**3-inch FPV racing quadcopter**

**Background**

A consumer brand sells flying kits to people who have never raced. They fly by goggles, crash often and repair at the kitchen table. The brand wants a light, cheap 3-inch camera quadcopter, built for it under contract. The maker has casting, machining, sheet-metal, printing, moulding, sheet-cutting and electronics lines, and the usual suppliers of fasteners, bearings, motor parts and radio modules.

**Goals**

- Thrust of at least 4 times the flying weight, and 60 km/h in level flight.
- Camera angle set by hand from level to at least 35 degrees up. The lens never stands out beyond the frame.
- Battery and propellers changed without tools.
- One broken arm replaced alone, with the body closed, using a screwdriver and a soldering iron.
- Set-up over USB with the body closed.
- Nose and tail told apart from the ground in flight.

**Constraints**

- 10,000 a year.
- At most 85 g without battery.
- Fits a 200 mm square with the propellers turning.
- Battery: 3S, 11.1 V, up to 42 g, XT30 plug.
- The brand supplies the radio parts. The camera is 14 mm wide and 12 mm high, with an M2 thread in each side. The 5.8 GHz video transmitter has M2 holes at 20 x 20 mm. The 2.4 GHz receiver has two antennas.
- Dry weather, 0 to 40 °C, over grass and hard ground.
- Cost ex works at most 45 dollars, without battery, handset and goggles.

---

## What the flying weight asks of each rotor

At the limits, 85 g and a 42 g pack weigh 1.25 N. Four times that is 5 N, or 1.25 N a rotor.

The motor is an 1104 outrunner (stator 11 x 4 mm) wound for 4300 rpm/V, which is 2.2 mN m per ampere. It gives 11 mN m steady at 5 A and 13 mN m at 6 A, at 33,000 rpm with the propeller on.

- Shaft power: 0.013 N m x 3,456 rad/s = 45 W.
- Thrust, if half of that reaches the air through a 76 mm disc: (2 x 1.2 x 0.00456 x 22.5²)^(1/3) = 1.8 N.
- Torque for 1.25 N: 13 x 1.25 / 1.8 = 9 mN m, against 11 steady. A stator 3 mm high would give about 8 and fall short.
- Speed: 41 mm pitch x 550 turns a second = 22.5 m/s, or 81 km/h before slip, and 81 x (15 / 24)^(1/3) = 69 km/h once the current falls back to 15 A. Whether slip and drag leave 60 km/h is to be tested.

The speed controller caps each motor at 6 A. Uncapped, a freshly charged pack would drive 8.3 A until it sags, for a thrust of 1.8 x 8.3 / 6 = 2.5 N. The structure keeps that as its load case.

## Three choices that shape the craft

| Choice | Taken | Rejected |
|---|---|---|
| Frame | Four separate arms between two plates | One cut cross saves up to 4 g of clamp plate, screws, nuts and washers, but one broken arm then means stripping the craft |
| Sheet | Phenolic laminate | Carbon is some four times as strong but far dearer; nylon of the same section bends nearly three times as much, and the blades hit the body |
| Propeller hold | Friction on the shaft | Two screws each hold better, but need a tool |

## Blades that pass the top plate

The body is 15 mm high inside, for two reasons. The camera's rear corner swings at 7.4 mm radius between plates 7.5 mm from its pivot. The front board screw also ends 0.5 mm under the transmitter. That puts the top plate level with the blade tips, so the tail corners set the wheelbase.

At 142 mm the rotors stand at ±50.2 mm and the tips clear the plate by 2 mm. At 138 mm only 0.3 mm would be left.

Bending and play eat into this:

- Arm section 5.5 x 2.5 mm, I = 7.2 mm⁴. With 7 GPa, the slope is 2.5 x 54² / (2 x 7000 x 7.2) = 0.07 rad. The rotor leans 4 degrees, and its tips move 1.1 mm towards the plate.
- Root holes of 2.05 mm let the motor swing 0.4 mm sideways, 0.2 mm of it towards the plate. Ordinary 2.2 mm holes would give 0.75 mm.
- The motor's screw holes add 0.1 mm.

About 0.6 mm remains. A 2 mm arm would lean 8 degrees and touch. Stress in the arm is 2.5 x 52 / 5.7 = 23 MPa, against roughly 100 for the laminate. So the cheap sheet carries flight loads, and the cost aim decides for it.

## Rotor drive

The propeller's thrust pulls the shaft up. An E-clip under the motor base passes it to the lower bearing, which bears on a shoulder in the base. Two 1.5 x 4 x 2 mm bearings sit 7.9 mm apart, centre to centre.

Three crush ribs in the hub's bore should take about 40 N to push on. At 0.75 mm radius that holds 30 mN m, against 6 x 2.2 = 13 at the speed controller's cap. Uncapped, a punch could draw 15 A for a tenth of a second, or 33 mN m, and the propeller might slip and fly off. Both hub and bell also have holes for two M2 screws, left empty.

## Camera cage

Two upright cheeks, 16 mm apart, carry the camera on its side screws with 1 mm nylon spacers. A 50 N clamp gives 50 x 0.2 x 1.65 = 16.5 mN m a side. Full thrust on a 3 g camera, 2 mm off balance, asks about 0.5. The cheeks' noses stay at least 0.3 mm ahead of the lens from level to 40 degrees.

The side screws are knurled thumb screws, since pan heads would need a screwdriver. Their heads, 8 mm across and 4 mm high, stand 2.6 mm out beyond the plates' edges. The 50 N asks 0.2 x 2 x 50 = 20 mN m, or 2.5 N each from finger and thumb. A locking patch would fight the fingers, so they have none; that they stay tight in flight is to be tested.

## Pieces, materials and processes

| Piece | Material | Process and what it asks |
|---|---|---|
| Arms, three plates, cheeks | Phenolic laminate, 2.5 and 1.5 mm | Routed; inside corners rounded or relieved for the cutter |
| Propellers, two hands | PA6 | Injection moulded; drafted hub, cored pockets, central ring gate |
| Tail bracket | TPU | Injection moulded; antenna seat split so that no slide is needed |
| Battery pad | NBR | Transfer moulded; flat back |
| Motor base, bell cap | 6061-T6 | Turned, milled |
| Flux ring | 11SMnPb30 | Turned from tube, nickel plated |
| Speed and flight controllers, LED boards | FR4 | Etched, placed, reflowed; LED boards on both sides |
| Board film | PET | Die cut |

Bought: wound stators, magnets, shafts, bearings, standoffs, screws, grommets, rubber bands, plug, capacitor and small hardware. The radio parts come from the brand.

## Boards and leads

The four-channel speed controller hangs on grommets. The flight controller lies on it over a 0.1 mm film, joined by eight pins. The USB socket faces the rear right arm, whose leads leave from the board's underside to give the plug its way.

Each arm carries an LED board, white in front and red behind. It also conducts the three motor phases, so an arm is disconnected at three joints outside the body.

The arm hides the lights on top from anyone below. So two ears of the board stand out 1.8 mm beside the arm, each with a light underneath, 0.8 mm wide and 0.5 mm off the arm. Its face lies 1.9 mm above the arm's underside, so the arm hides it only beyond atan(1.3 / 1.9) = 34 degrees from plumb, on the side where the other ear's light shows. A 2 mm hole through the arm would leave 3.5 of its 5.5 mm there. The 8 mm sleeves still slide over the ears: 22 mm round, against 25.

The speed controller caps each motor at its rated 6 A, driving or braking: it keeps the voltage within 6 A times the cold winding's resistance of the back-EMF. The pack then gives at most 4 x 6 = 24 A, where a freshly charged one would give 33 A, above the plug's peak of 30 A. After a burst the flight controller lowers the cap until the pack gives 15 A, reckoned from each motor's current times its bridge's duty. The plug carries that steadily. As the bridges step the voltage down, each motor still gets about 6 x (15 / 24)^(2/3) = 4.4 A. A cap of 3.75 A a motor would leave a thrust of only 6 x 3.75 / 6 = 3.8 times the weight.

The battery leads rise through a notch in the tail between two bars of the bracket. A cable tie round them stops against both bars and takes a pull off the solder.

## Assembly and repair

1. Build each motor, then each arm with its LED board and motor.
2. Join the boards on the bench.
3. Fit nuts, board screws and standoffs to the bottom plate. Screw on the arms with the clamp plate.
4. Seat the boards, solder the motor leads and shrink the sleeves.
5. Add camera cage, tail bracket, battery lead and transmitter. Close the top plate and push on the propellers.

To change an arm with its motor, open the inner heat-shrink sleeve, unsolder three leads, slacken the clamp, take out two screws and draw the arm outwards.

## Check against the brief

| Target | Verdict |
|---|---|
| 85 g without battery | Met: 75 g |
| 200 mm square | Met: 177 mm |
| Thrust 4 times weight | To be tested; estimate 6 with a 42 g pack, and 6 x (15 / 24)^(2/3) = 4.4 once the current falls back to 15 A |
| 60 km/h | To be tested |
| Camera to 35 degrees, lens inside the frame | Met with the camera as drawn: 40 degrees, set by hand with two thumb screws; lens 0.3 mm inside at the closest. Its rear corner has only 0.1 mm to spare, so the brand has yet to confirm the camera's depth and lens length. That the screws stay tight in flight is to be tested |
| Battery and propellers without tools | Battery met: two bands and a plug. Propellers to be tested: about 40 N to push on, all of it through one motor bearing |
| One arm replaced alone | To be tested: the iron must also open and shrink the arm's sleeves |
| USB with the body closed | To be tested with common cables |
| Nose and tail told apart | To be tested by day, from the side and from below: white and red lights on top of the arms, and under the LED boards' ears, where the arm leaves one in sight |
| 3S pack, XT30, brand's radio parts | Met: 12.6 V when full, against 16 V for the capacitor and 24 V for the transmitter; XT30 plug; 14 mm camera in a 16 mm bay, transmitter holes 20 x 20 mm, seats for two receiver antennas |
| Dry weather, 0 to 40 °C, over grass and hard ground | Weather to be tested; boards and bearings are unsealed. Hard ground open: the arms are too weak for crashes on it, see below |
| 10,000 a year | Not shown: the processes suit it, but line time and labour for 40,000 motors with 480,000 glued magnets have to be worked out |
| 45 dollars | Not costed, which must be done before release; phenolic sheet, screwless propellers and bought motor parts serve it |

Weak spots, all still open; I accept none as it stands:

- The propellers' hold rests on the speed controller's cap: a punch without it asks 33 mN m, above the hub's 30. The two screws would hold it but need a tool. The hub's 30 is an estimate, to be tested at 40 °C on propellers pushed on several times.
- Full throttle draws 24 A through a plug rated for 15 A steady and 30 A peak. How long a burst may last before the current falls back to 15 A is to be set by a test of the plug's heat. A fuse against a short is missed: the red lead needs one. Its place, clear of the pull on the plug, and its rating, which must outlast the burst, have to be worked out. The model below doesn't have it, and that holds up its release.
- About 9 N up or down on an arm's tip breaks it (100 x 5.7 / 62). That is only 8 times the flying weight, so crashes on hard ground will break arms. A stronger arm, thicker or cut in carbon to the same outline, has to be worked out with its cost before release.
- The 0.6 mm left at the rear blade tips needs a test at full throttle.

design.py (build123d, millimetres) builds the pieces and their assembly, and ends with product, the parts list, where each made piece names the folder of its shop programs. Its other words: bodies: what moves as one, the first standing still; joins: how the copies of a body hold; joints: a tree, each at 0 in the pose drawn; holds_by: the pair that keeps a setting, or hand, or load; flexible: thin and springy; stops: copies that meet at the end of a range; cables: drawn only; order: each copy with the way it comes from, and how far; show: about six seconds of the product at work; in_place: wound, tied or threaded where it sits; yearly: how many are made in a year; spec: the ratings, loads, sizes and flows of such a product; drives: what moves each axis; tools: tool points with their payload; balances: it walks, flies, swims or balances. Part 1 of 2:

FILE: design.py
"""3-inch analog FPV quadcopter, 142 mm wheelbase. The nose points to -x; the craft's left side is -y."""

import math

from build123d import *


UP = (Align.CENTER, Align.CENTER, Align.MIN)
DOWN = (Align.CENTER, Align.CENTER, Align.MAX)

# Fasteners
M2 = 2
M2_PITCH = 0.4
M2_CLEAR = 2.2
M2_CLOSE = 2.05  # the two holes that place an arm, and so keep its propeller off the tail
HEAD_D, HEAD_H = 3.5, 1.3  # JIS B 1111 pan head
THUMB_D, THUMB_H = 8, 4  # the camera's thumb screws: their heads stand out beyond the plates' edges
HEX_AF = 4  # nuts, standoffs and spacers
NUT_H = 2
PRESS_NUT_SEAT, PRESS_NUT_GRIP = 3, 1.4
PRESS_NUT_D, PRESS_NUT_H = 4.5, 0.6  # low, and the screw ends inside it: the speed controller lies above
WASHER_D, WASHER_T = 4.5, 0.3  # ISO 7092

# Levels of the frame
PLATE_T = 1.5
ARM_T = 2.5
STANDOFF_L = 15
Z_CLAMP = HEAD_H
Z_ARM = Z_CLAMP + PLATE_T
Z_BOTTOM = Z_ARM + ARM_T  # also the motors' seat
Z_DECK = Z_BOTTOM + PLATE_T
Z_TOP = Z_DECK + STANDOFF_L
Z_PAD = Z_TOP + PLATE_T

# Arms: name, heading, sense of the rotor (+1 anticlockwise from above), heading of one blade
WHEELBASE = 142
MOTOR_R = WHEELBASE / 2
ROTORS = [("rear right", 45, -1, 280), ("front right", 135, 1, 291), ("rear left", 315, 1, 96), ("front left", 225, -1, 303)]
ARM_W = 5.5
ROOT_W = 7.5
FORK_W = 13.6
ROOT_POINT = 0.03  # from the centre: the mitred roots butt on each other and key the arms against a knock
ROOT_SCREWS = (4.5, 13)  # from the centre
MOTOR_PCD = 9  # 11xx motor foot: four M2 on a 9 mm circle
CLIP_RELIEF = 4
# Half outlines are rows of x, y and the corner's radius.
ARM_OUTLINE = [(ROOT_POINT, 0, 1), (ROOT_POINT + ROOT_W / 2, ROOT_W / 2, 0.5), (15, ROOT_W / 2, 4), (18.5, ARM_W / 2, 4), (MOTOR_R - 7.5, ARM_W / 2, 1.2),
               (MOTOR_R - 4, FORK_W / 2, 1.5), (MOTOR_R + 12, FORK_W / 2, 1.4), (MOTOR_R + 4.5, 0, 1.3)]
CLAMP_REACH, CLAMP_W = 17, 7.5

# Body plates
NOSE = [(-38.2, 3, 6), (-42.5, 9.9, 1.6)]
TAIL = [(42, 6.6, 2), (37.5, 3.2, 3)]
TOP_OUTLINE = [*NOSE, (-19.5, 13.2, 6), (-5.5, 7.3, 10), (14, 7.3, 40), (42, 11.8, 2.3), *TAIL]
BOTTOM_OUTLINE = [*NOSE, (-20, 13.2, 6), (-13, 11, 3.5), (0, 22.2, 3), (11.2, 11, 3.5), (42, 11.3, 2.2), (42, 6.6, 2), (38.5, 3.2, 3)]
WINDOW_OUTLINE = [(-35, 3, 1), (-33, 5, 1), (-29, 5, 1)]
STANDOFFS = [(x, side * 9) for x in (-25, 39.5) for side in (1, -1)]
EAR_D = 5.2
SLOT_W, SLOT_PITCH = 1.6, 4.5
TOP_SLOTS = [(-22.5, 4, 0), (11, 35, 0), *[(x0, x1, side * SLOT_PITCH) for x0, x1 in ((-19.5, -2), (17.5, 35)) for side in (1, -1)]]  # from x, to x, y
BOTTOM_SLOTS = [(22, 36.5, 0), (19, 36.5, 5), (19, 36.5, -5)]

# Camera cage
BAY_W = 16  # for a 14 mm nano camera
CHEEK_Y = (BAY_W + PLATE_T) / 2
PIVOT_X, PIVOT_Z = -35.5, Z_DECK + STANDOFF_L / 2
TAB_X, TAB_L = -34, 6.2
MORTISE_L, MORTISE_W = 7.25, 1.6  # its round ends bear on the tab's four corners
CHEEK_PINCH = 0.08  # a cheek's shoulders stand this much higher than the standoffs, so that the plates clamp it
CHEEK_NOSE, CHEEK_HORN, CHEEK_TAIL, CHEEK_WAIST = -45.2, -41.5, -28.8, -30.2
CHEEK_HOLE_X, CHEEK_HOLE_RISE, CHEEK_HOLE_D = -39.8, 3.3, 4
CAMERA_W, CAMERA_BODY = 14, 12
CAMERA_BACK, CAMERA_BOARD_T = 3.5, 0.8
LENS_D, LENS_REACH = 8, 8.5
CAMERA_THREAD = 3
CAMERA_SOCKET_L = 2.6
TILT = 40
TIE_Z, TIE_W, TIE_T, TIE_HEAD = 11.5, 1.8, 0.8, 2.6  # the tie that holds the camera's leads to the front right standoff

# Battery pad and band
PAD_T = 1
PAD_BUSH_D = 3.4
PAD_OUTLINE = [(-26, 0, 1.5), (-21.2, 4.5, 2.5), (-23, 12.7, 2.6), (-18.5, 12.7, 3), (-5.5, 7.2, 10), (14, 7.2, 40), (37, 10.9, 1)]
WAFFLE_ROW, WAFFLE_CELL, WAFFLE_DEPTH = SLOT_PITCH / 4, 1, 0.35
BAND_W, BAND_T, BAND_SPAN = 5, 0.9, 15.2  # stretched from 1 thick
BAND_END, BAND_MIDDLE = 3.2, 1.3  # from the ears' middle to a band's near edge

# Motor 1104, heights from its seat
SHAFT_D = 1.5
BELL_D, RING_BORE = 14, 13
RING_Z, RING_H = 3.3, 6.6
MOTOR_H = 13
CAP_SPIGOT, CAP_BORE, CAP_ROOF = 1.5, 11.7, 10.2
FINGER_L, MAGNET_PLAY = 1.5, 0.05  # the spigot runs on as twelve fingers, which space the magnets
CAP_CHAMFER = 0.7
CAP_PRESS, KNURL_D = 0.03, 1.58  # the ring's fit on the cap; the shaft's seat over its knurl
VENT_PCD, VENT_D = 10, 1.5
PROP_SCREW_PITCH = 5  # T-mount: two M2, 5 mm apart
BASE_D, BASE_H = 12.6, 2.2
SCALLOP_AT, SCALLOP_R = 6, 2.5
COLLAR_D, TUBE_D, TUBE_BORE = 5.8, 5, 3.2
BEARING_D, BEARING_H, BEARING_RACE = 4, 2, 2.3  # 681X-ZZ
BEARING_SEAT = BEARING_D - 0.01  # a light press
UNDERCUT, UNDERCUT_L = 0.1, 0.5  # takes the corner out of each seat, so that the bearing reaches its shoulder
SHIM_D, SHIM_T = 2.3, 0.3
TUBE_TOP = CAP_ROOF - SHIM_T
CLIP_GROOVE, CLIP_T, CLIP_D = 1.2, 0.3, 2.9  # DIN 6799
END_PLAY = 0.1  # between the clip and its shim, with the bell down on its bearing
CLIP_Z = -SHIM_T - END_PLAY - CLIP_T
SHAFT_FOOT, SHAFT_TOP = -1.6, 18
STATOR_D, STATOR_H, STATOR_Z, TEETH = 11, 4, 4.2, 9
YOKE_D, TOOTH_W, SHOE_T, SLOT_MOUTH = 6.6, 1.1, 0.5, 0.9
AIR_GAP, MAGNETS, MAGNET_H, MAGNET_W = 0.2, 12, 4.4, 2.4
GLUE = 0.02
LEAD_IN = 0.2
WIRE_D, WIRE_PITCH = 1.1, 1.15
WINDING_TAIL = -6.5

# Propeller 3016
PROP_D = 76.2
BLADES = 3
HUB_D, HUB_H, HUB_DRAFT = 9.6, 5.5, 1
PROP_BORE = 1.52  # slides on the 1.5 mm shaft
RIB_W, RIB_CREST = 0.15, 1.42  # three ribs in the bore crush on the shaft: about 40 N by thumb, and 30 mN m
PROP_HOLE = 2.1
HUB_POCKET_D, HUB_POCKET_H = 2, 4  # cored from below
HUB_RECESS_D, HUB_RECESS_H = 7.8, 0.4  # the hub seats on the rim round this recess
GATE_D, GATE_SUNK = 2.6, 0.1  # a ring gate round the bore fills the three blades alike; its stub stays inside the recess
LEADING_EDGE, TRAILING_EDGE = 0.5, 0.2  # across their rounds
# Rows of radius, leading edge (y, z), trailing edge (y, z), thickness and camber, for the anticlockwise hand; the pitch is 41 mm.
BLADE = [(2, 3.0, 4.8, -2.8, 0.8, 1.4, 0.3), (7, 3.5, 4.7, -3.7, 0.7, 1.2, 0.4), (12, 3.8, 4.7, -4.4, 0.7, 1, 0.5), (17, 3.9, 4.6, -4.4, 1.4, 0.9, 0.5),
         (22, 3.7, 4.5, -3.9, 2.1, 0.8, 0.4), (27, 3.5, 4.3, -3.3, 2.6, 0.7, 0.3), (32, 2.8, 4.1, -2.6, 2.9, 0.65, 0.2), (36, 1.8, 3.9, -2.2, 3.1, 0.6, 0.1),
         (38, 0.6, 3.7, -2.1, 3.2, 0.6, 0.05)]

# LED boards and sleeves, from the centre along the arm
LED_FROM, LED_TO, LED_T = 21, 55, 0.8
LED_AT = (39, 43.5)
LED_EAR, LED_EAR_L = 1.8, 4  # on both sides of the arm, each with a light on its underside
LED_PAD_IN, LED_PAD_PITCH = 2.7, 1.55
Z_WIRE = Z_BOTTOM + LED_T + WIRE_D / 2
SLEEVE_T = 0.25
INNER_SLEEVE = [(19.5, 2.6), (22, 1.6), (25, 1.25), (27, 0.2), (28.5, 0.15)]  # rows of radius and room above the LED board
OUTER_SLEEVE = [(47.5, 0.15), (49, 0.2), (51.5, 1.25), (57, 1.25), (63, 1.25)]

# Main boards: the 25.5 mm whoop pattern, turned 45 degrees
STACK_R = 25.5 / math.sqrt(2)
STACK_HOLES = [(STACK_R, 0), (0, STACK_R), (-STACK_R, 0), (0, -STACK_R)]
GROMMET_D, GROMMET_NECK, GROMMET_H, GROMMET_FOOT = 4.6, 3.2, 4.4, 1.2
ESC_T, FC_T = 1.2, 1
FILM_T = 0.1  # insulates the two boards from each other
Z_GROMMET = Z_DECK + NUT_H
Z_ESC = Z_GROMMET + GROMMET_FOOT
Z_FILM = Z_ESC + ESC_T
Z_FC = Z_FILM + FILM_T
ESC_HALF, ESC_DIAGONAL, ESC_EAR, FORK_MOUTH = 14.5, 22, 3.9, 2.4
FC_X, FC_Y, FC_DIAGONAL = 13.5, 12, 19
USB_HEADING = 45  # the socket faces the rear right arm
MOTOR_PAD_R, MOTOR_PAD_PITCH = 14.45, 2.1
BOARD_PIN_D, BOARD_PIN_L, BOARD_PIN_HOLE = 0.5, 3, 0.6  # eight pins place the two boards on each other and join them
BOARD_PIN_X, BOARD_PIN_Y = 12.6, (-4, -2.7, 2.7, 4)
BOARD_PINS = [(end * BOARD_PIN_X, y) for end in (1, -1) for y in BOARD_PIN_Y]
FILM_X, FILM_CORNER = BOARD_PIN_X - 0.8, 1
BATTERY_PAD = (15.1, 4)  # plus on the right, minus on the left
# Wire pads of the flight controller
CAMERA_PADS = [(-12.4, y) for y in (1.4, 0, -1.4)]  # 5 V, ground, video
VTX_PADS = [(-5.5, -10.8), (-7, -9.8), (-8.2, -8.6), (-9.4, -7.4)]  # battery, ground, video, control
RECEIVER_PADS = [(11.1, y) for y in (2.1, 0.7, -0.7, -2.1)]  # 5 V, ground, RX, TX
CAPACITOR_D, CAPACITOR_L, CAPACITOR_X = 6.3, 11, 22
LEG_D, LEG_SLEEVE_D, LEG_PITCH = 0.5, 0.9, 2.5
CAPACITOR_Z = Z_FILM + LEG_SLEEVE_D / 2
CAPACITOR_PAD = (9, 4, 2)  # foam tape that beds the can on the deck
RECEIVER_AT, RECEIVER_L, RECEIVER_W, RECEIVER_T = (28, 6.6), 11, 9, 1
RECEIVER_SOCKETS = [(3.8, 2.2), (3.8, -1)]  # on the receiver

# Video transmitter
VTX_X, VTX_PITCH, VTX_EAR, VTX_HALF, VTX_T = -9, 20, 6, 11, 1
VTX_HOLES = [(VTX_X + i * VTX_PITCH / 2, j * VTX_PITCH / 2) for i in (-1, 1) for j in (1, -1)]
BAND_X = VTX_X + VTX_PITCH / 2
SPACER_L = 5
Z_VTX = Z_TOP - SPACER_L - VTX_T
COAX_SOCKET = (9.3, -3)  # on the transmitter
VTX_SOCKET_X, VTX_SOCKET_H, VTX_PLUG_PITCH = -3, 2.9, 1  # the four-way socket at its right edge

# Tail bracket and antenna
TAIL_Y = STANDOFFS[2][1]
BRACKET_H, BRACKET_AF = 6, 5.8
TIP_RELIEF = 2  # the sleeves' outer halves end this far under the top plate, below the propellers' tips
GUARD_X, GUARD_W, GUARD_H = 37.3, 2, 1.5
WEB_X, WEB_T = 43.2, 2
ANTENNA_LEAN, ANTENNA_FOOT = 45, (46.5, 0, 14.7)
ANTENNA_D, ANTENNA_L, ANTENNA_NECK, ANTENNA_TIP = 5, 16, 3.7, 24.5
HOLDER_D, HOLDER_END = 7.4, 58.2
HOLDER_SHUT, SHUT_DRAFT = 49.8, 3  # where the mould's halves meet in the antenna's seat
BRACKET_GRIP = 0.3  # the soft bracket stretches over standoffs and antenna
WHISKER_X, WHISKER_Y, BOSS_D, BOSS_BORE = 44.3, 7, 4.6, 2
WHISKERS = [(WHISKER_X, side * WHISKER_Y) for side in (1, -1)]
WHISKER_D, WHISKER_L, WHISKER_DROOP = 1.3, 24, 10
WHISKER_Z = Z_TOP - BRACKET_H + 0.9

# Battery lead
PLUG_AT, PLUG_LEAN = (69, 0, 41.5), 44
PLUG_W, PLUG_T, PLUG_L, PLUG_PITCH = 10.2, 5.2, 12.6, 5  # XT30 male
LEAD_D = 2.3  # 18 AWG silicone
CUP_D, CUP_L = 2.8, 3
PLUG_SLEEVE_L = 11
LEAD_GATE, LEAD_RISE = (40.3, 0, 21), 55  # where, and how steeply, the leads pass between the bracket's guard and web
COLLAR_BACK = 3.1  # the tie on the leads stops against both, and takes a pull off the solder joints


def outline(half):
    """A face, symmetric about x, from the rows of its upper half."""
    rows = half + [(x, -y, r) for x, y, r in reversed(half) if y]
    with BuildSketch() as shape:
        Polygon(*[(x, y) for x, y, _ in reversed(rows)], align=None)
        for x, y, r in rows:
            fillet(shape.vertices().sort_by_distance((x, y, 0))[0], r)
    return shape.sketch


def slots(rows):
    with BuildSketch() as shape:
        for x0, x1, y in rows:
            with Locations(((x0 + x1) / 2, y)):
                SlotOverall(x1 - x0, SLOT_W)
    return shape.sketch


def cage_openings():
    """The camera's window and the cheeks' two mortises."""
    with BuildSketch() as shape:
        add(outline(WINDOW_OUTLINE))
        for side in (1, -1):
            with Locations((TAB_X, side * CHEEK_Y)):
                SlotOverall(MORTISE_L, MORTISE_W)
    return shape.sketch


def along_arm(heading, radius, across=0):
    a = math.radians(heading)
    return radius * math.cos(a) - across * math.sin(a), radius * math.sin(a) + across * math.cos(a)


ROOT_HOLES = [along_arm(heading, r) for _, heading, _, _ in ROTORS for r in ROOT_SCREWS]
MOTOR_HOLES = [along_arm(a, MOTOR_PCD / 2) for a in (45, 135, 225, 315)]


# ---------------------------------------------------------------- frame

def make_arm():
    with BuildPart() as arm:
        with BuildSketch():
            add(outline(ARM_OUTLINE))
        extrude(amount=ARM_T)
        with Locations(*[(r, 0) for r in ROOT_SCREWS]):
            Hole(M2_CLOSE / 2)
        with Locations(*[(MOTOR_R + x, y) for x, y in MOTOR_HOLES]):
            Hole(M2_CLEAR / 2)
        with Locations((MOTOR_R, 0)):
            Hole(CLIP_RELIEF / 2)
    return arm.part


def make_clamp_plate():
    with BuildPart() as plate:
        with BuildSketch() as cross:
            for heading in (45, 135):
                RectangleRounded(2 * CLAMP_REACH, CLAMP_W, 2.5, rotation=heading)
            fillet(cross.vertices().sort_by_distance((0, 0, 0))[:4], 6)
        extrude(amount=PLATE_T)
        with Locations(*ROOT_HOLES):
            Hole(M2_CLEAR / 2)
    return plate.part


def make_bottom_plate():
    with BuildPart() as plate:
        with BuildSketch():
            add(outline(BOTTOM_OUTLINE))
            add(cage_openings(), mode=Mode.SUBTRACT)
            add(slots(BOTTOM_SLOTS), mode=Mode.SUBTRACT)
        extrude(amount=PLATE_T)
        with Locations(*STANDOFFS, *STACK_HOLES):
            Hole(M2_CLEAR / 2)
        with Locations(*ROOT_HOLES):
            Hole(PRESS_NUT_SEAT / 2)
    return plate.part


def make_top_plate():
    with BuildPart() as plate:
        with BuildSketch() as shape:
            add(outline(TOP_OUTLINE))
            with Locations((BAND_X, 0)):
                SlotCenterToCenter(VTX_PITCH, EAR_D, rotation=90)  # ears for the transmitter, between the bands
            fillet([v for v in shape.vertices() if abs(abs(v.X - BAND_X) - EAR_D / 2) < 0.01 and abs(v.Y) < VTX_PITCH / 2 - 1], 1.1)
            add(cage_openings(), mode=Mode.SUBTRACT)
            add(slots(TOP_SLOTS), mode=Mode.SUBTRACT)
        extrude(amount=PLATE_T)
        with Locations(*STANDOFFS, *VTX_HOLES):
            Hole(M2_CLEAR / 2)
    return plate.part


def make_cheek():
    """Drawn flat: x as on the craft, y up from the camera's pivot."""
    inner, outer = (STANDOFF_L + CHEEK_PINCH) / 2, STANDOFF_L / 2 + PLATE_T
    horn_tip = CHEEK_HORN - 1.4
    with BuildPart() as cheek:
        with BuildSketch() as shape:
            with BuildLine():
                ThreePointArc((horn_tip, -outer), (CHEEK_NOSE, 0), (horn_tip, outer))
                ThreePointArc((CHEEK_TAIL, -inner), (CHEEK_WAIST, 0), (CHEEK_TAIL, inner))
                for s in (1, -1):
                    Polyline((horn_tip, s * outer), (CHEEK_HORN, s * outer), (CHEEK_HORN, s * inner), (TAB_X - TAB_L / 2, s * inner), (TAB_X - TAB_L / 2, s * outer),
                             (TAB_X + TAB_L / 2, s * outer), (TAB_X + TAB_L / 2, s * inner), (CHEEK_TAIL, s * inner))
            make_face()
            fillet([v for v in shape.vertices() if abs(v.X - horn_tip) < 0.01], 0.8)
            relief = SLOT_W / 2  # the cutter runs into each inside corner, so that the plates seat flat
            with Locations(*[(x + way * relief * 0.7, s * (inner + relief * 0.7)) for x, way in ((CHEEK_HORN, 1), (TAB_X - TAB_L / 2, -1), (TAB_X + TAB_L / 2, 1)) for s in (1, -1)]):
                Circle(relief, mode=Mode.SUBTRACT)
        extrude(amount=PLATE_T)
        with Locations((CHEEK_HOLE_X, CHEEK_HOLE_RISE), (CHEEK_HOLE_X, -CHEEK_HOLE_RISE)):
            Hole(CHEEK_HOLE_D / 2)
        with Locations((PIVOT_X, 0)):
            Hole(M2_CLEAR / 2)
    return cheek.part


def waffle_cells():
    """Centres of the pad's diamond pockets: two rows between neighbouring slots, and none under a screw's head."""
    def half_width(x):
        return next(y0 + (y1 - y0) * (x - x0) / (x1 - x0) for (x0, y0, _), (x1, y1, _) in zip(PAD_OUTLINE[2:], PAD_OUTLINE[3:]) if x <= x1)

    def front(y):
        return PAD_OUTLINE[0][0] + 1.6 + min(abs(y), 3.8) * 0.95 - max(abs(y) - 6, 0) * 0.15 + max(abs(y) - 11, 0)

    grid = [(WAFFLE_ROW * (2 * i + j % 2), WAFFLE_ROW * (j + 0.5)) for j in range(-12, 12) for i in range(-12, 17)]
    return [(x, y) for x, y in grid if front(y) < x < PAD_OUTLINE[-1][0] - 0.9 and abs(y) < half_width(x) - 0.45
            and all(math.dist((x, y), hole) > PAD_BUSH_D / 2 + WAFFLE_CELL for hole in VTX_HOLES)
            and not any(x0 - 0.9 < x < x1 + 0.9 and abs(y - row) < WAFFLE_ROW for x0, x1, row in TOP_SLOTS)]


def make_battery_pad():
    with BuildPart() as pocket:
        with Locations((0, 0, PAD_T - WAFFLE_DEPTH)):
            Box(WAFFLE_CELL, WAFFLE_CELL, PAD_T, rotation=(0, 0, 45), align=UP)
    with BuildPart() as pad:
        with BuildSketch():
            add(outline(PAD_OUTLINE))
            add(slots(TOP_SLOTS), mode=Mode.SUBTRACT)
            with Locations(*VTX_HOLES[:2]):
                Circle(PAD_BUSH_D / 2, mode=Mode.SUBTRACT)
        extrude(amount=PAD_T)
        with Locations(*waffle_cells()):
            add(pocket.part, mode=Mode.SUBTRACT, clean=False)
    return pad.part


def make_battery_band():
    """A closed ring round the top plate's waist and the pad, bowed round the ears; the pack is pushed under it. x = 0 is the ears' middle, z = 0 the plate's underside."""
    height, reach = PLATE_T + PAD_T, BAND_SPAN / 2 + BAND_T + 0.1
    with BuildPart() as band:
        with BuildSketch(Plane.YZ):
            with Locations((0, height / 2)):
                RectangleRounded(BAND_SPAN + 2 * BAND_T, height + 2 * BAND_T, BAND_T + 0.5)
                RectangleRounded(BAND_SPAN, height, 0.5, mode=Mode.SUBTRACT)
        extrude(amount=2 * BAND_W)
        with BuildSketch():
            with BuildLine():
                edges = [ThreePointArc((end, -reach), (middle, 0), (end, reach)) for end, middle in ((BAND_END, BAND_MIDDLE), (BAND_END + BAND_W - 0.7, BAND_MIDDLE + BAND_W))]
                for t in (0, 1):
                    Line(edges[0] @ t, edges[1] @ t)
            make_face()
        extrude(amount=2 * height, both=True, mode=Mode.INTERSECT)
    return band.part


def antenna_plane():
    lean = math.radians(ANTENNA_LEAN)
    return Plane(ANTENNA_FOOT, x_dir=(0, 1, 0), z_dir=(math.cos(lean), 0, math.sin(lean)))


def antenna_trough(side):
    """Half of the antenna's seat: the rear half is open above (side 1) and the front half below (-1), so that the mould needs no slide."""
    width = ANTENNA_D - BRACKET_GRIP
    with BuildPart() as trough:
        with BuildSketch(antenna_plane()):
            Circle(width / 2)
            Rectangle(width, 2 * HOLDER_D, align=(Align.CENTER, Align.MIN if side > 0 else Align.MAX))
        extrude(amount=ANTENNA_L)
        split(bisect_by=Plane((HOLDER_SHUT, 0, Z_TOP), z_dir=(side, 0, side * math.tan(math.radians(SHUT_DRAFT)))), keep=Keep.TOP)
    return trough.part


def whisker_plane(side):
    """On a receiver antenna's axis, at its inner end."""
    droop = math.radians(WHISKER_DROOP)
    return Plane((WHISKER_X, side * WHISKER_Y, WHISKER_Z), x_dir=(1, 0, 0), z_dir=(0, side * math.cos(droop), -math.sin(droop))).offset(-BOSS_D / 2)


def whisker_notches():
    with BuildPart() as notches:
        for side in (1, -1):
            with BuildSketch(whisker_plane(side).offset(-1.5)):  # further in than the antenna, for its lead
                with Locations((0, side * WHISKER_D)):
                    SlotOverall(3 * WHISKER_D, WHISKER_D - BRACKET_GRIP, rotation=90)
            extrude(amount=BOSS_D + 2)
    return notches.part


def bracket_holes():
    """What is open above: seats for the rear standoffs, the bosses' bores, and the steps that clear the propellers."""
    with BuildPart() as holes:
        with BuildSketch(Plane.XY.offset(Z_TOP)):
            with Locations(*STANDOFFS[2:]):
                RegularPolygon((HEX_AF - BRACKET_GRIP) / 2, 6, major_radius=False, rotation=30)
            with Locations(*WHISKERS):
                Circle(BOSS_BORE / 2)
        extrude(amount=-BRACKET_H)
        with Locations(*[(x, y + math.copysign(BRACKET_AF / 2 + 0.5, y), Z_TOP) for x, y in STANDOFFS[2:]]):
            Box(BRACKET_AF + 1, BRACKET_AF, TIP_RELIEF, align=DOWN)
    return holes.part


def bracket_blank():
    """In the craft's own coordinates. All of it hangs from the flat top, which lies against the top plate."""
    with BuildPart() as holder:
        with BuildSketch(antenna_plane()):
            Circle(HOLDER_D / 2)
            Rectangle(HOLDER_D, 2 * HOLDER_D, align=(Align.CENTER, Align.MIN))  # the gusset over the tube
        extrude(amount=2 * HOLDER_D)
        with Locations((WEB_X, 0, Z_TOP)):
            Box(HOLDER_END - WEB_X, 2 * HOLDER_D, 2 * HOLDER_D, align=(Align.MIN, Align.CENTER, Align.MAX), mode=Mode.INTERSECT)
    with BuildPart() as blank:
        with BuildSketch(Plane.XY.offset(Z_TOP)) as plan:
            with Locations(*STANDOFFS[2:]):
                RegularPolygon(BRACKET_AF / 2, 6, major_radius=False, rotation=30)
            fillet(plan.vertices(), 1.8)
            with Locations((WEB_X, 0)):
                Rectangle(WEB_T, 2 * TAIL_Y - 1)
            with Locations(*WHISKERS):
                Circle(BOSS_D / 2)
        extrude(amount=-BRACKET_H)
        with Locations((GUARD_X, 0, Z_TOP)):
            Box(GUARD_W, 2 * TAIL_Y - 3, GUARD_H, align=DOWN)
        add(holder.part)
    return blank.part


def make_tail_bracket():
    with BuildPart() as bracket:
        add(bracket_blank())
        for opening in (bracket_holes(), whisker_notches(), antenna_trough(1), antenna_trough(-1)):
            add(opening, mode=Mode.SUBTRACT)
    return bracket.part


# ---------------------------------------------------------------- motor and propeller

def turned(profile):
    """A solid of revolution about z from rows of radius and height."""
    with BuildPart() as body:
        with BuildSketch(Plane.XZ):
            Polygon(*profile, align=None)
        revolve(axis=Axis.Z)
    return body.part


def make_motor_base():
    seat, c = BEARING_SEAT / 2, LEAD_IN / 2
    lower_seat = [(TUBE_BORE / 2, BEARING_H), (seat + UNDERCUT, BEARING_H), (seat + UNDERCUT, BEARING_H - UNDERCUT_L / 2), (seat, BEARING_H - UNDERCUT_L), (seat, c), (seat + c, 0)]
    upper_seat = [(r, TUBE_TOP - z) for r, z in reversed(lower_seat)]
    with BuildPart() as base:
        add(turned([(BASE_D / 2, 0), (BASE_D / 2, BASE_H), (COLLAR_D / 2, BASE_H), (COLLAR_D / 2, STATOR_Z), (TUBE_D / 2, STATOR_Z),
                    (TUBE_D / 2, TUBE_TOP - c), (TUBE_D / 2 - c, TUBE_TOP), *upper_seat, *lower_seat]))
        with PolarLocations(SCALLOP_AT, 4):
            Cylinder(SCALLOP_R, BASE_H, align=UP, mode=Mode.SUBTRACT)  # between the four feet; one lets the leads out
        with Locations(*MOTOR_HOLES):
            Cylinder(M2 / 2, BASE_H, align=UP, mode=Mode.SUBTRACT)
    return base.part


def make_bell_cap():
    seam, spigot = RING_Z + RING_H, (RING_BORE + CAP_PRESS) / 2
    foot = seam - CAP_SPIGOT - FINGER_L
    with BuildPart() as cap:
        add(turned([(SHAFT_D / 2, CAP_ROOF), (CAP_BORE / 2, CAP_ROOF), (CAP_BORE / 2, foot), (spigot - LEAD_IN / 2, foot), (spigot, foot + LEAD_IN), (spigot, seam),
                    (BELL_D / 2 - LEAD_IN / 2, seam), (BELL_D / 2, seam + LEAD_IN / 2), (BELL_D / 2, MOTOR_H - CAP_CHAMFER), (BELL_D / 2 - CAP_CHAMFER, MOTOR_H),
                    (SHAFT_D / 2, MOTOR_H)]))
        with Locations((0, 0, foot)), PolarLocations(spigot, MAGNETS):
            Box(3, MAGNET_W + MAGNET_PLAY, FINGER_L, align=UP, mode=Mode.SUBTRACT)
        with Locations((0, 0, MOTOR_H)):
            with PolarLocations(VENT_PCD / 2, 4, 45):
                Hole(VENT_D / 2)
            with PolarLocations(PROP_SCREW_PITCH / 2, 2):
                Hole(M2 / 2)
    return cap.part


def make_flux_ring():
    with BuildPart() as ring:
        Cylinder(BELL_D / 2, RING_H, align=UP)
        Hole(RING_BORE / 2)
        chamfer(ring.edges().filter_by(GeomType.CIRCLE).group_by(Axis.Z)[-1], LEAD_IN / 2)
    return ring.part


def make_magnet():
    inner, outer = STATOR_D / 2 + AIR_GAP, RING_BORE / 2 - GLUE
    with BuildPart() as magnet:
        with BuildSketch():
            Circle(outer)
            Circle(inner, mode=Mode.SUBTRACT)
            Rectangle(RING_BORE, MAGNET_W, align=(Align.MIN, Align.CENTER), mode=Mode.INTERSECT)
        extrude(amount=-MAGNET_H)
    return magnet.part


def make_motor_shaft():
    r, groove_top = SHAFT_D / 2, CLIP_Z + CLIP_T + 0.05
    return turned([(0, SHAFT_FOOT), (r - LEAD_IN, SHAFT_FOOT), (r, SHAFT_FOOT + LEAD_IN), (r, CLIP_Z), (CLIP_GROOVE / 2, CLIP_Z), (CLIP_GROOVE / 2, groove_top),
                   (r, groove_top), (r, CAP_ROOF), (KNURL_D / 2, CAP_ROOF + LEAD_IN), (KNURL_D / 2, MOTOR_H - LEAD_IN), (r, MOTOR_H),
                   (r, SHAFT_TOP - LEAD_IN), (r - LEAD_IN, SHAFT_TOP), (0, SHAFT_TOP)])


def make_stator_core():
    with BuildPart() as core:
        with BuildSketch(Plane.XY.offset(STATOR_Z)):
            Circle(STATOR_D / 2)
            Circle(STATOR_D / 2 - SHOE_T, mode=Mode.SUBTRACT)
            with PolarLocations(STATOR_D / 2, TEETH, 180 / TEETH):
                Rectangle(4 * SHOE_T, SLOT_MOUTH, mode=Mode.SUBTRACT)
            with PolarLocations(STATOR_D / 2 - SHOE_T / 2, TEETH):
                Rectangle(STATOR_D / 4, TOOTH_W, align=(Align.MAX, Align.CENTER))
            Circle(YOKE_D / 2)
            Circle(TUBE_D / 2 + GLUE, mode=Mode.SUBTRACT)
        extrude(amount=STATOR_H)
    return core.part


def make_stator_winding():
    """Nine coils, the crossings that link them under the stack, and the three phase ends."""
    inner, middle, lead = YOKE_D / 2 + 0.1, STATOR_Z + STATOR_H / 2, Z_WIRE - Z_BOTTOM
    with BuildPart() as winding:
        for k in range(TEETH):
            with BuildSketch(Plane((0, 0, middle), x_dir=(0, 0, 1), z_dir=(*along_arm(360 / TEETH * k, 1), 0)).offset(inner)):
                RectangleRounded(STATOR_H + 1.6, 2.3, 0.9)
                Rectangle(STATOR_H, TOOTH_W, mode=Mode.SUBTRACT)
            extrude(amount=1.4)
        with BuildSketch(Plane.XY.offset(STATOR_Z - 0.9)):
            Circle(inner + 0.4)
            Circle(inner - 0.2, mode=Mode.SUBTRACT)
        extrude(amount=0.5)
        for y in (-WIRE_PITCH, 0, WIRE_PITCH):
            with BuildLine(Plane.XZ.offset(-y)) as way:
                FilletPolyline((-3.5, STATOR_Z - 0.65), (-4.4, STATOR_Z - 1.6), (-4.4, lead), (WINDING_TAIL + 1, lead), radius=0.5)
            with BuildSketch(Plane(way.line @ 0, z_dir=way.line % 0)):
                Circle(0.25)
            sweep(path=way.line)
            with Locations(Plane.YZ.offset(WINDING_TAIL) * Pos(y, lead)):
                Cylinder(WIRE_D / 2, 1.2, align=UP)  # soldered to its lead
    return winding.part


def make_lead_sleeve():
    with BuildPart() as sleeve:
        with BuildSketch(Plane.YZ.offset(WINDING_TAIL - 1.4)):
            with Locations((0, Z_WIRE - Z_BOTTOM)):
                SlotCenterToCenter(2 * WIRE_PITCH, WIRE_D + 2 * SLEEVE_T + 0.2)
                SlotCenterToCenter(2 * WIRE_PITCH, WIRE_D, mode=Mode.SUBTRACT)
        extrude(amount=2.8)
    return sleeve.part


def make_bearing_outer():
    """Outer ring with both shields."""
    r, land, shield = BEARING_D / 2, BEARING_D / 2 - 0.35, BEARING_RACE / 2 + 0.05
    return turned([(land, 0), (r - 0.1, 0), (r, 0.1), (r, BEARING_H - 0.1), (r - 0.1, BEARING_H), (land, BEARING_H), (land, BEARING_H - 0.15), (shield, BEARING_H - 0.15),
                   (shield, BEARING_H - 0.3), (land, BEARING_H - 0.3), (land, 0.3), (shield, 0.3), (shield, 0.15), (land, 0.15)])


def make_bearing_inner():
    """Inner ring with its seven balls."""
    with BuildPart() as ring:
        Cylinder(BEARING_RACE / 2, BEARING_H, align=UP)
        with Locations((0, 0, BEARING_H / 2)), PolarLocations(BEARING_RACE / 2 + 0.18, 7):
            Sphere(0.3)
        Hole(SHAFT_D / 2)
    return ring.part


def washer(bore, outside, thickness):
    with BuildPart() as ring:
        Cylinder(outside / 2, thickness, align=UP)
        Hole(bore / 2)
    return ring.part


def make_shim():
    return washer(SHAFT_D + 0.05, SHIM_D, SHIM_T)


def make_clip():
    with BuildPart() as clip:
        with BuildSketch():
            Circle(CLIP_D / 2)
            Circle(CLIP_GROOVE / 2, mode=Mode.SUBTRACT)
            Polygon((0, -0.5), (0.6, -0.5), (CLIP_D / 2, -0.9), (CLIP_D / 2, 0.9), (0.6, 0.5), (0, 0.5), align=None, mode=Mode.SUBTRACT)
        extrude(amount=CLIP_T)
    return clip.part


CHORD_STEPS = (0, 0.1, 0.3, 0.5, 0.75, 1)
FULLNESS = (0, 0.7, 1, 1, 0.8, 0)  # the aerofoil's swell between its edges, at those steps


def blade_line(row, side, hand):
    """Points across the blade between the centres of its round edges: on its back (side 1), camber line (0) or face (-1)."""
    r, y0, z0, y1, z1, thick, camber = row
    way = Vector(0, y1 - y0, z1 - z0) / (y0 - y1)
    lead, trail, points = Vector(r, y0, z0) + way * (LEADING_EDGE / 2), Vector(r, y1, z1) - way * (TRAILING_EDGE / 2), []
    chord = trail - lead
    for t, fullness in zip(CHORD_STEPS, FULLNESS):
        normal = Vector(0, chord.Z + 4 * camber * (1 - 2 * t), -chord.Y).normalized()
        edge = LEADING_EDGE + (TRAILING_EDGE - LEADING_EDGE) * t
        p = lead + chord * t + (0, 0, 4 * camber * t * (1 - t)) + normal * (side * (edge + (thick - edge) * fullness) / 2)
        points.append(Vector(r, hand * p.Y, p.Z))
    return points


def hub_hollows():
    """The recess round the gate, and two pockets beside the bore."""
    with BuildPart() as hollows:
        add(turned([(0, 0), (HUB_RECESS_D / 2, 0), (HUB_RECESS_D / 2 - 0.1, HUB_RECESS_H), (GATE_D / 2 + 0.05, HUB_RECESS_H), (GATE_D / 2, GATE_SUNK), (0, GATE_SUNK)]))
        with PolarLocations(PROP_SCREW_PITCH / 2 + 0.1, 2, 90):
            Cone(HUB_POCKET_D / 2, HUB_POCKET_D / 2 - 0.1, HUB_POCKET_H, align=UP)
    return hollows.part


def propeller(hand):
    sections = []
    for row in BLADE:
        back, middle, face = (blade_line(row, side, hand) for side in (1, 0, -1))
        lead, trail = (Edge.make_three_point_arc(back[k], middle[k] + (0, hand * nose / 2, 0), face[k]) for k, nose in ((0, LEADING_EDGE), (-1, -TRAILING_EDGE)))
        sections.append(Face(Wire([Edge.make_spline(back, parameters=CHORD_STEPS), trail, Edge.make_spline(face, parameters=CHORD_STEPS), lead])))
    with BuildPart() as blade:
        loft(sections)
    r, draft = HUB_D / 2, HUB_H / 2 * math.tan(math.radians(HUB_DRAFT))
    with BuildPart() as prop:
        add(turned([(0, 0), (r - draft, 0), (r, HUB_H / 2), (r - draft, HUB_H - 0.2), (r - draft - 0.2, HUB_H), (0, HUB_H)]))
        with PolarLocations(0, BLADES):
            add(blade.part)
        with BuildSketch():
            Circle(PROP_BORE / 2)
            with PolarLocations(RIB_CREST / 2, BLADES, 90):
                Rectangle(RIB_W, RIB_W, align=(Align.MIN, Align.CENTER), mode=Mode.SUBTRACT)
        extrude(amount=HUB_H, mode=Mode.SUBTRACT)
        with PolarLocations(PROP_SCREW_PITCH / 2, 2):
            Hole(PROP_HOLE / 2)
        add(hub_hollows(), mode=Mode.SUBTRACT)
    return prop.part


def make_propeller_ccw():
    return propeller(1)


def make_propeller_cw():
    return propeller(-1)


# ---------------------------------------------------------------- boards and wiring

def make_led_board():
    """Its two ears stand out beside the arm, so that the lights under them are seen from below."""
    end, edge, middle = (LED_TO - LED_FROM) / 2, ARM_W / 2, (sum(LED_AT) - LED_FROM - LED_TO) / 2
    ear = [(middle - LED_EAR_L / 2, edge, 0.6), (middle - LED_EAR_L / 2, edge + LED_EAR, 0.4)]
    half = [(-end, edge, 0.5), *ear, *[(2 * middle - x, y, r) for x, y, r in reversed(ear)], (end, edge, 0.5)]
    with BuildPart() as board:
        with BuildSketch():
            add(outline(half))
        extrude(amount=LED_T)
    return board.part


def arm_sleeve(rows):
    """Heat-shrink as it lies round arm, LED board and leads; z = 0 is the arm's underside."""
    with BuildPart() as sleeve:
        for wall, mode in ((SLEEVE_T, Mode.ADD), (0, Mode.SUBTRACT)):
            for r, room in rows:
                with BuildSketch(Plane.YZ.offset(r)) as section:
                    with Locations((0, -wall)):
                        Rectangle(ARM_W + 2 * wall, ARM_T + LED_T + room + 2 * wall, align=(Align.CENTER, Align.MIN))
                    fillet(section.vertices().group_by(Axis.Y)[-1], min(room, 1) + wall)
                    if wall:
                        fillet(section.vertices().group_by(Axis.Y)[0], wall)
            loft(ruled=True, mode=mode)
    return sleeve.part


def make_inner_sleeve():
    return arm_sleeve(INNER_SLEEVE)


def make_outer_sleeve():
    return arm_sleeve(OUTER_SLEEVE)


def make_speed_controller():
    """An octagon with four forked ears; the tail's corner is filled out for the battery pads, and the nose's for the regulator."""
    corner, tip = ESC_DIAGONAL - ESC_HALF, STACK_R + 1.5
    nose = [(-tip, ESC_DIAGONAL - tip, 0.4), (-corner, ESC_HALF, 0.6), (-ESC_EAR, ESC_HALF, 0.6), (-ESC_EAR, STACK_R - 0.6, 0.6), (tip - ESC_DIAGONAL + 0.5, tip, 0.4)]
    half = nose + [(-x, y, r) for x, y, r in reversed(nose)]
    with BuildPart() as board:
        with BuildSketch():
            add(outline(half))
            with PolarLocations(STACK_R, 4):
                Circle(GROMMET_NECK / 2, mode=Mode.SUBTRACT)
                Rectangle(GROMMET_D, FORK_MOUTH, align=(Align.MIN, Align.CENTER), mode=Mode.SUBTRACT)
        extrude(amount=ESC_T)
        with Locations(*BOARD_PINS):
            Hole(BOARD_PIN_HOLE / 2)
    return board.part


def make_flight_controller():
    with BuildPart() as board:
        with BuildSketch():
            add(outline([(-FC_X, FC_DIAGONAL - FC_X, 0.6), (FC_Y - FC_DIAGONAL, FC_Y, 0.6), (FC_DIAGONAL - FC_Y, FC_Y, 0.6), (FC_X, FC_DIAGONAL - FC_X, 0.6)]))
        extrude(amount=FC_T)
        with Locations(*BOARD_PINS):
            Hole(BOARD_PIN_HOLE / 2)
    return board.part


def film_outline():
    """The flight controller's outline between the two rows of pins, with a tongue over the motor pads that lie under the USB socket."""
    end, side, tongue = FC_DIAGONAL - FILM_X, FC_DIAGONAL - FC_Y, ESC_DIAGONAL / math.sqrt(2) - 0.1
    half_width = MOTOR_PAD_PITCH + 2
    right, left = (along_arm(USB_HEADING, tongue, way * half_width) for way in (1, -1))
    return [(-FILM_X, end), (-FILM_X, -end), (-side, -FC_Y), (side, -FC_Y), (FILM_X, -end), (FILM_X, left[1] - left[0] + FILM_X), left, right,
            (right[0] - right[1] + FC_Y, FC_Y), (-side, FC_Y)]


def make_board_film():
    with BuildPart() as film:
        with BuildSketch() as shape:
            Polygon(*film_outline(), align=None)
            fillet(shape.vertices(), FILM_CORNER)
        extrude(amount=FILM_T)
    return film.part


def make_board_pin():
    with BuildPart() as pin:
        Cylinder(BOARD_PIN_D / 2, BOARD_PIN_L)
        chamfer(pin.edges().filter_by(GeomType.CIRCLE), LEAD_IN / 2)
    return pin.part


def make_grommet():
    r, neck = GROMMET_D / 2, GROMMET_NECK / 2
    return turned([(M2 / 2, 0), (r - 0.3, 0), (r, 0.3), (r, GROMMET_FOOT), (neck, GROMMET_FOOT), (neck, GROMMET_FOOT + ESC_T), (r, GROMMET_FOOT + ESC_T),
                   (r, GROMMET_H - 0.3), (r - 0.3, GROMMET_H), (M2 / 2, GROMMET_H)])


def leg_bends(side):
    """A capacitor's leg, from the can round the rear grommet; z = 0 is the can's axis."""
    return [(CAPACITOR_X, side * LEG_PITCH / 2, 0), (CAPACITOR_X - 0.9, side * LEG_PITCH / 2, 0), (STACK_R + 1.1, side * 2.9, 0), (STACK_R - 1, side * 2.9, 0)]


def make_capacitor():
    """About its axis, in the craft's own x, with its legs bent onto the battery pads."""
    with BuildPart() as capacitor:
        with Locations(Plane.YZ.offset(CAPACITOR_X)):
            Cylinder(CAPACITOR_D / 2, CAPACITOR_L, align=UP)
        fillet(capacitor.edges().filter_by(GeomType.CIRCLE), 0.5)
        for side in (1, -1):
            on_pad = [(BATTERY_PAD[0] + x, side * 2.9, (LEG_D - LEG_SLEEVE_D) / 2) for x in (0.6, -0.6)]
            *bends, last = leg_bends(side)
            with BuildLine() as way:
                FilletPolyline(*bends, (last[0] - 0.3, last[1], 0), *on_pad, radius=0.8)
            with BuildSketch(Plane(way.line @ 0, z_dir=way.line % 0)):
                Circle(LEG_D / 2)
            sweep(path=way.line)
    return capacitor.part


def make_leg_sleeve():
    with BuildPart() as sleeve:
        with BuildLine() as way:
            FilletPolyline(*leg_bends(1), radius=0.8)
        with BuildSketch(Plane(way.line @ 0, z_dir=way.line % 0)):
            Circle(LEG_SLEEVE_D / 2)
            Circle(LEG_D / 2, mode=Mode.SUBTRACT)
        sweep(path=way.line)
    return sleeve.part


def make_capacitor_pad():
    with BuildPart() as pad:
        Box(*CAPACITOR_PAD, align=UP)
        with Locations((0, 0, CAPACITOR_Z - Z_DECK)):
            Cylinder(CAPACITOR_D / 2, CAPACITOR_L, rotation=(0, 90, 0), mode=Mode.SUBTRACT)  # the can is pressed into it
    return pad.part


def make_receiver():
    with BuildPart() as receiver:
        with BuildSketch():
            RectangleRounded(RECEIVER_L, RECEIVER_W, 0.5)
        extrude(amount=RECEIVER_T)
        with Locations((-0.3, 0, RECEIVER_T)):
            Box(4, 4, 0.8, align=UP)  # radio chip
        with Locations(*[(x, y, RECEIVER_T) for x, y in RECEIVER_SOCKETS]):
            Cylinder(1, 1.5, align=UP)  # antenna sockets, with their plugs
    return receiver.part


def make_receiver_antenna():
    with BuildPart() as whisker:
        Cylinder(WHISKER_D / 2, WHISKER_L, align=UP)
        fillet(whisker.edges().group_by(Axis.Z)[-1], WHISKER_D / 4)
    return whisker.part


def make_transmitter():
    with BuildPart() as board:
        with BuildSketch() as shape:
            Rectangle(2 * VTX_HALF, 2 * VTX_HALF)
            with GridLocations(VTX_PITCH, VTX_PITCH, 2, 2):
                Circle(VTX_EAR / 2)
            fillet([v for v in shape.vertices() if abs(max(abs(v.X), abs(v.Y)) - VTX_HALF) < 0.01], 1.5)
        extrude(amount=VTX_T)
        with GridLocations(VTX_PITCH, VTX_PITCH, 2, 2):
            Hole(M2_CLEAR / 2)
        for x, y, length, width, height in ((-3.5, -6.2, 4, 4, 0.9), (-4.5, -9.7, 3, 1.4, 0.9), (-8.5, -2.5, 3, 3, 1.5), (-8.5, 2.5, 3, 5, 1), (3, 8.5, 3, 3, 0.9)):
            with Locations((x, y, VTX_T)):
                Box(length, width, height, align=UP)  # processor, diode, choke, regulator, amplifier
    return board.part

def make_transmitter_shield():
    """The radio's can, with the channel button and the U.FL socket beside it."""
    with BuildPart() as can:
        with Locations((1, 1.5, 0)):
            Box(13, 9, 1.8, align=UP)
        chamfer(can.edges().group_by(Axis.Z)[-1], 0.3)
        with Locations((3, -6, 0)):
            Box(1, 7, 0.1, align=UP)
        with Locations((4, -9, 0)):
            Box(4, 3, 1.4, align=UP)
            Cylinder(0.8, 2, align=UP)
        with Locations((*COAX_SOCKET, 0)):
            Box(4, 2.6, 0.35, align=UP)
            Cylinder(1, 2, align=UP)
    return can.part


def make_transmitter_socket():
    """Four-way 1 mm socket with its plug, which leaves to +y. The origin lies under its mouth."""
    with BuildPart() as socket:
        Box(6, 4.3, VTX_SOCKET_H, align=(Align.CENTER, Align.MAX, Align.MIN))
        with Locations((0, 0, VTX_SOCKET_H / 2)):
            Box(5, 2, 1.9)
    return socket.part


def make_antenna():
    """A sleeve dipole in heat-shrink, open at its tip."""
    r, neck = ANTENNA_D / 2, ANTENNA_NECK / 2
    return turned([(0, 0), (r - 0.5, 0), (r, 0.7), (r, ANTENNA_L - 0.5), (neck, ANTENNA_L + 1.2), (neck, ANTENNA_TIP), (neck - 0.3, ANTENNA_TIP),
                   (neck - 0.3, ANTENNA_L + 2), (0.3, ANTENNA_L + 2), (0.3, ANTENNA_TIP), (0, ANTENNA_TIP)])


def make_plug_housing():
    with BuildPart() as housing:
        with BuildSketch() as section:
            Rectangle(PLUG_W, PLUG_T)
            chamfer(section.vertices().group_by(Axis.X)[0], 1.3)  # keys the plug, on the minus side
        extrude(amount=PLUG_L)
        with BuildSketch(Plane.XY.offset(PLUG_L)):
            offset(section.sketch, -0.6, kind=Kind.INTERSECTION)
        extrude(amount=-8, mode=Mode.SUBTRACT)
        for z, length in ((1.9, 2.4), (3.9, 0.6)):  # finger grips: a sunk panel and a groove on each face
            with Locations((0.3, PLUG_T / 2, z), (0.3, -PLUG_T / 2, z)):
                Box(PLUG_W - 3.4, 0.6, length, mode=Mode.SUBTRACT)
        with GridLocations(PLUG_PITCH, 0, 2, 1):
            Hole(1)
    return housing.part


def make_plug_pin():
    with BuildPart() as pin:
        add(turned([(0, 0), (LEAD_D / 2, -0.3), (LEAD_D / 2, -CUP_L), (CUP_D / 2, -CUP_L), (CUP_D / 2, 0), (1, 0), (1, PLUG_L - 2.5), (0.6, PLUG_L - 2), (0, PLUG_L - 2)]))
        with Locations((0, 0, PLUG_L)):
            Box(0.3, 3, 6, align=DOWN, mode=Mode.SUBTRACT)
    return pin.part


def make_plug_sleeve():
    cup, lead, wall = CUP_D / 2, LEAD_D / 2 + 0.05, 0.35
    return turned([(cup, 0), (cup, -CUP_L), (lead, -CUP_L - 2), (lead, -PLUG_SLEEVE_L), (lead + wall, -PLUG_SLEEVE_L), (lead + wall, -CUP_L - 2), (cup + wall, -CUP_L), (cup + wall, 0)])


# ---------------------------------------------------------------- camera, about its pivot, looking to -x

def make_camera_housing():
    ahead = Plane.YZ.rotated((0, 0, 180))
    with BuildPart() as housing:
        with BuildSketch(Plane.YZ.offset(CAMERA_BACK)):
            RectangleRounded(CAMERA_BODY, CAMERA_BODY, 1.5)
        extrude(amount=-CAMERA_BACK - 2)
        Cylinder(2.2, CAMERA_W, rotation=(90, 0, 0))  # bosses for the pivot screws
        with Locations(ahead):
            Cylinder(3.5, LENS_REACH - 1, align=UP)  # M7 lens barrel
        with Locations(ahead.offset(LENS_REACH)):
            Cylinder(LENS_D / 2, 3, align=DOWN)
            Cone(2.6, LENS_D / 2 - 0.6, 0.7, align=DOWN, mode=Mode.SUBTRACT)
        with Locations(Plane.XZ.offset(CAMERA_W / 2), Plane.XZ.offset(-CAMERA_W / 2 + CAMERA_THREAD)):
            Cylinder(M2 / 2, CAMERA_THREAD, align=DOWN, mode=Mode.SUBTRACT)
    return housing.part


def make_camera_lens():
    with BuildPart() as lens:
        with BuildSketch():
            with BuildLine():
                rim = -LENS_REACH + 0.7
                Polyline((rim - 0.6, 0), (rim, 0), (rim, 2.3))
                TangentArc((rim - 0.6, 0), (rim, 2.3), tangent=(0, 1))
            make_face()
        revolve(axis=Axis.X)
    return lens.part


def make_camera_board():
    with BuildPart() as board:
        with BuildSketch(Plane.YZ.offset(CAMERA_BACK)):
            RectangleRounded(CAMERA_BODY, CAMERA_BODY, 1.5)
        extrude(amount=CAMERA_BOARD_T)
    return board.part


def make_camera_socket():
    """Three-way 1.25 mm socket with its plug."""
    with BuildPart() as socket:
        with Locations(Plane.YZ.offset(CAMERA_BACK + CAMERA_BOARD_T)):
            Box(5.5, 3.2, CAMERA_SOCKET_L - 0.6, align=UP)
            Box(4.4, 2, CAMERA_SOCKET_L, align=UP)
    return socket.part


def make_camera_spacer():
    return washer(M2_CLEAR, 4.4, (BAY_W - CAMERA_W) / 2)


def make_lead_tie():
    """Drawn tight round a standoff and three leads on its -y side; its head points to the tail."""
    flat, corner = HEX_AF / 2, HEX_AF / math.sqrt(3)
    half = [(flat, corner / 2), (flat, -corner / 2), (1.15, -2.7), (0.2, -3.1)]
    with BuildSketch() as bundle:
        Polygon((0, corner), *[(-x, y) for x, y in half], *reversed(half), align=None)
    with BuildPart() as tie:
        with BuildSketch():
            offset(bundle.sketch, TIE_T)
            add(bundle.sketch, mode=Mode.SUBTRACT)
        extrude(amount=TIE_W / 2, both=True)
        with Locations((flat + TIE_T / 2, 0)):
            Box(TIE_HEAD, TIE_HEAD, TIE_HEAD, align=(Align.MIN, Align.CENTER, Align.CENTER))
    return tie.part


def make_lead_collar():
    """A cable tie drawn tight round both battery leads, which run along z; its head points to the bracket's web."""
    with BuildPart() as tie:
        with BuildSketch():
            SlotCenterToCenter(LEAD_D, LEAD_D + 2 * TIE_T)
            SlotCenterToCenter(LEAD_D, LEAD_D, mode=Mode.SUBTRACT)
        extrude(amount=TIE_W / 2, both=True)
        with Locations((0, -(LEAD_D + TIE_T) / 2, -TIE_W / 2)):
            Box(TIE_HEAD, TIE_HEAD, TIE_HEAD, align=(Align.CENTER, Align.MAX, Align.CENTER))
    return tie.part


# ---------------------------------------------------------------- fasteners

def pan_screw(length):
    with BuildPart() as screw:
        Cylinder(HEAD_D / 2, HEAD_H, align=UP)
        fillet(screw.edges().group_by(Axis.Z)[-1], 0.7)
        Cylinder(M2 / 2, length, align=DOWN)
        chamfer(screw.edges().group_by(Axis.Z)[0], 0.24)
        for plane in (Plane.XZ, Plane.YZ):
            with BuildSketch(plane):
                Polygon((-0.4, 0.2), (0.4, 0.2), (1.1, HEAD_H), (-1.1, HEAD_H), align=None)
            extrude(amount=0.25, both=True, mode=Mode.SUBTRACT)
    return screw.part


def thumb_screw(length):
    with BuildPart() as screw:
        Cylinder(THUMB_D / 2, THUMB_H, align=UP)
        chamfer(screw.edges().filter_by(GeomType.CIRCLE), 0.4)
        with PolarLocations(THUMB_D / 2, 24):
            Box(0.4, 0.4, THUMB_H, rotation=(0, 0, 45), align=UP, mode=Mode.SUBTRACT)  # knurl
        Cylinder(M2 / 2, length, align=DOWN)
        chamfer(screw.edges().group_by(Axis.Z)[0], 0.24)
    return screw.part


def hexagon(length):
    """A nut, spacer or standoff, tapped M2 right through."""
    with BuildPart() as part:
        Cylinder(0.59 * HEX_AF, length, align=UP)
        chamfer(part.edges().filter_by(GeomType.CIRCLE), 0.3)
        with BuildSketch():
            RegularPolygon(HEX_AF / 2, 6, major_radius=False, rotation=30)
        extrude(amount=length, mode=Mode.INTERSECT)
        Hole(M2 / 2)
    return part.part


def make_arm_washer():
    return washer(M2_CLEAR, WASHER_D, WASHER_T)


def make_pad_bush():
    """Lies in the pad under a screw's head, so that the screw clamps the plate and not the rubber."""
    return washer(M2_CLEAR, PAD_BUSH_D, PAD_T)


def make_press_nut():
    seat = PRESS_NUT_SEAT / 2 + 0.03  # over the knurl
    return turned([(M2 / 2, -PRESS_NUT_GRIP), (seat - LEAD_IN, -PRESS_NUT_GRIP), (seat, LEAD_IN - PRESS_NUT_GRIP), (seat, 0), (PRESS_NUT_D / 2, 0),
                   (PRESS_NUT_D / 2, PRESS_NUT_H), (M2 / 2, PRESS_NUT_H)])


# ---------------------------------------------------------------- places

ARM_AT = [Rot(0, 0, heading) for _, heading, _, _ in ROTORS]
MOTOR_AT = [arm * Pos(MOTOR_R, 0, Z_BOTTOM) for arm in ARM_AT]
BELL_AT = [Pos(*along_arm(heading, MOTOR_R), Z_BOTTOM) * Rot(0, 0, blade) for _, heading, _, blade in ROTORS]
BEARING_AT = [motor * Pos(0, 0, z) for motor in MOTOR_AT for z in (0, TUBE_TOP - BEARING_H)]
LED_BOARD_AT = [arm * Pos((LED_FROM + LED_TO) / 2, 0, Z_BOTTOM) for arm in ARM_AT]
CAMERA_AT = Pos(PIVOT_X, 0, PIVOT_Z)
PLUG = Location(Plane(PLUG_AT, x_dir=(0, 1, 0), z_dir=(math.cos(math.radians(PLUG_LEAN)), 0, math.sin(math.radians(PLUG_LEAN)))))
PIN_AT = [PLUG * Pos(side * PLUG_PITCH / 2, 0, 0) for side in (1, -1)]
GATE = Location(Plane(LEAD_GATE, x_dir=(0, 1, 0), z_dir=(math.cos(math.radians(LEAD_RISE)), 0, math.sin(math.radians(LEAD_RISE)))))
FROM_BELOW = Rot(180, 0, 0)

if __name__ == "__main__":
    arm, cheek, led_board = make_arm(), make_cheek(), make_led_board()
    inner_sleeve, outer_sleeve, lead_sleeve = make_inner_sleeve(), make_outer_sleeve(), make_lead_sleeve()
    base, core, winding = make_motor_base(), make_stator_core(), make_stator_winding()
    cap, ring, magnet, shaft, shim, clip = make_bell_cap(), make_flux_ring(), make_magnet(), make_motor_shaft(), make_shim(), make_clip()
    outer_ring, inner_ring = make_bearing_outer(), make_bearing_inner()
    clockwise, anticlockwise = make_propeller_cw(), make_propeller_ccw()
    screw3, screw4, screw5, screw6, screw10 = (pan_screw(length) for length in (3, 4, 5, 6, 10))
    arm_washer, pad_bush = make_arm_washer(), make_pad_bush()
    nut, spacer, standoff, press_nut = hexagon(NUT_H), hexagon(SPACER_L), hexagon(STANDOFF_L), make_press_nut()
    grommet, camera_spacer, pin, plug_sleeve = make_grommet(), make_camera_spacer(), make_plug_pin(), make_plug_sleeve()
    camera_screw = thumb_screw(5)
    band, board_pin, leg_sleeve, whisker = make_battery_band(), make_board_pin(), make_leg_sleeve(), make_receiver_antenna()
    assembly = Compound(children=[
        Pos(0, 0, Z_BOTTOM) * make_bottom_plate(),  # Bottom plate-1
        Pos(0, 0, Z_CLAMP) * make_clamp_plate(),  # Clamp plate-1
        Pos(0, 0, Z_TOP) * make_top_plate(),  # Top plate-1
        *[at * Pos(0, 0, Z_ARM) * arm for at in ARM_AT],  # Arm
        *[Pos(0, side * CHEEK_Y + PLATE_T / 2, PIVOT_Z) * Rot(90, 0, 0) * cheek for side in (1, -1)],  # Cheek
        *[Pos(x, y, Z_DECK) * press_nut for x, y in ROOT_HOLES],  # Press nut
        *[Pos(x, y, Z_CLAMP - WASHER_T) * arm_washer for x, y in ROOT_HOLES],  # Arm washer
        *[Pos(x, y, Z_CLAMP - WASHER_T) * FROM_BELOW * screw6 for x, y in ROOT_HOLES],  # Arm screw
        *[Pos(x, y, Z_DECK) * standoff for x, y in STANDOFFS],  # Standoff
        *[Pos(x, y, Z_BOTTOM) * FROM_BELOW * screw6 for x, y in STANDOFFS],  # Frame screw
        *[Pos(x, y, Z_PAD) * screw6 for x, y in STANDOFFS],  # Frame screw
        Pos(0, 0, Z_PAD) * make_battery_pad(),  # Battery pad-1
        *[Pos(BAND_X, 0, Z_TOP) * Rot(0, 0, turn) * band for turn in (0, 180)],  # Battery band
        Pos(0, 0, 0) * make_tail_bracket(),  # Tail bracket-1
        Location(antenna_plane()) * make_antenna(),  # Antenna-1
        *[at * base for at in MOTOR_AT],  # Motor base
        *[at * core for at in MOTOR_AT],  # Stator core
        *[at * winding for at in MOTOR_AT],  # Stator winding
        *[at * lead_sleeve for at in MOTOR_AT],  # Lead sleeve
        *[at * outer_ring for at in BEARING_AT],  # Bearing outer ring
        *[at * inner_ring for at in BEARING_AT],  # Bearing inner ring
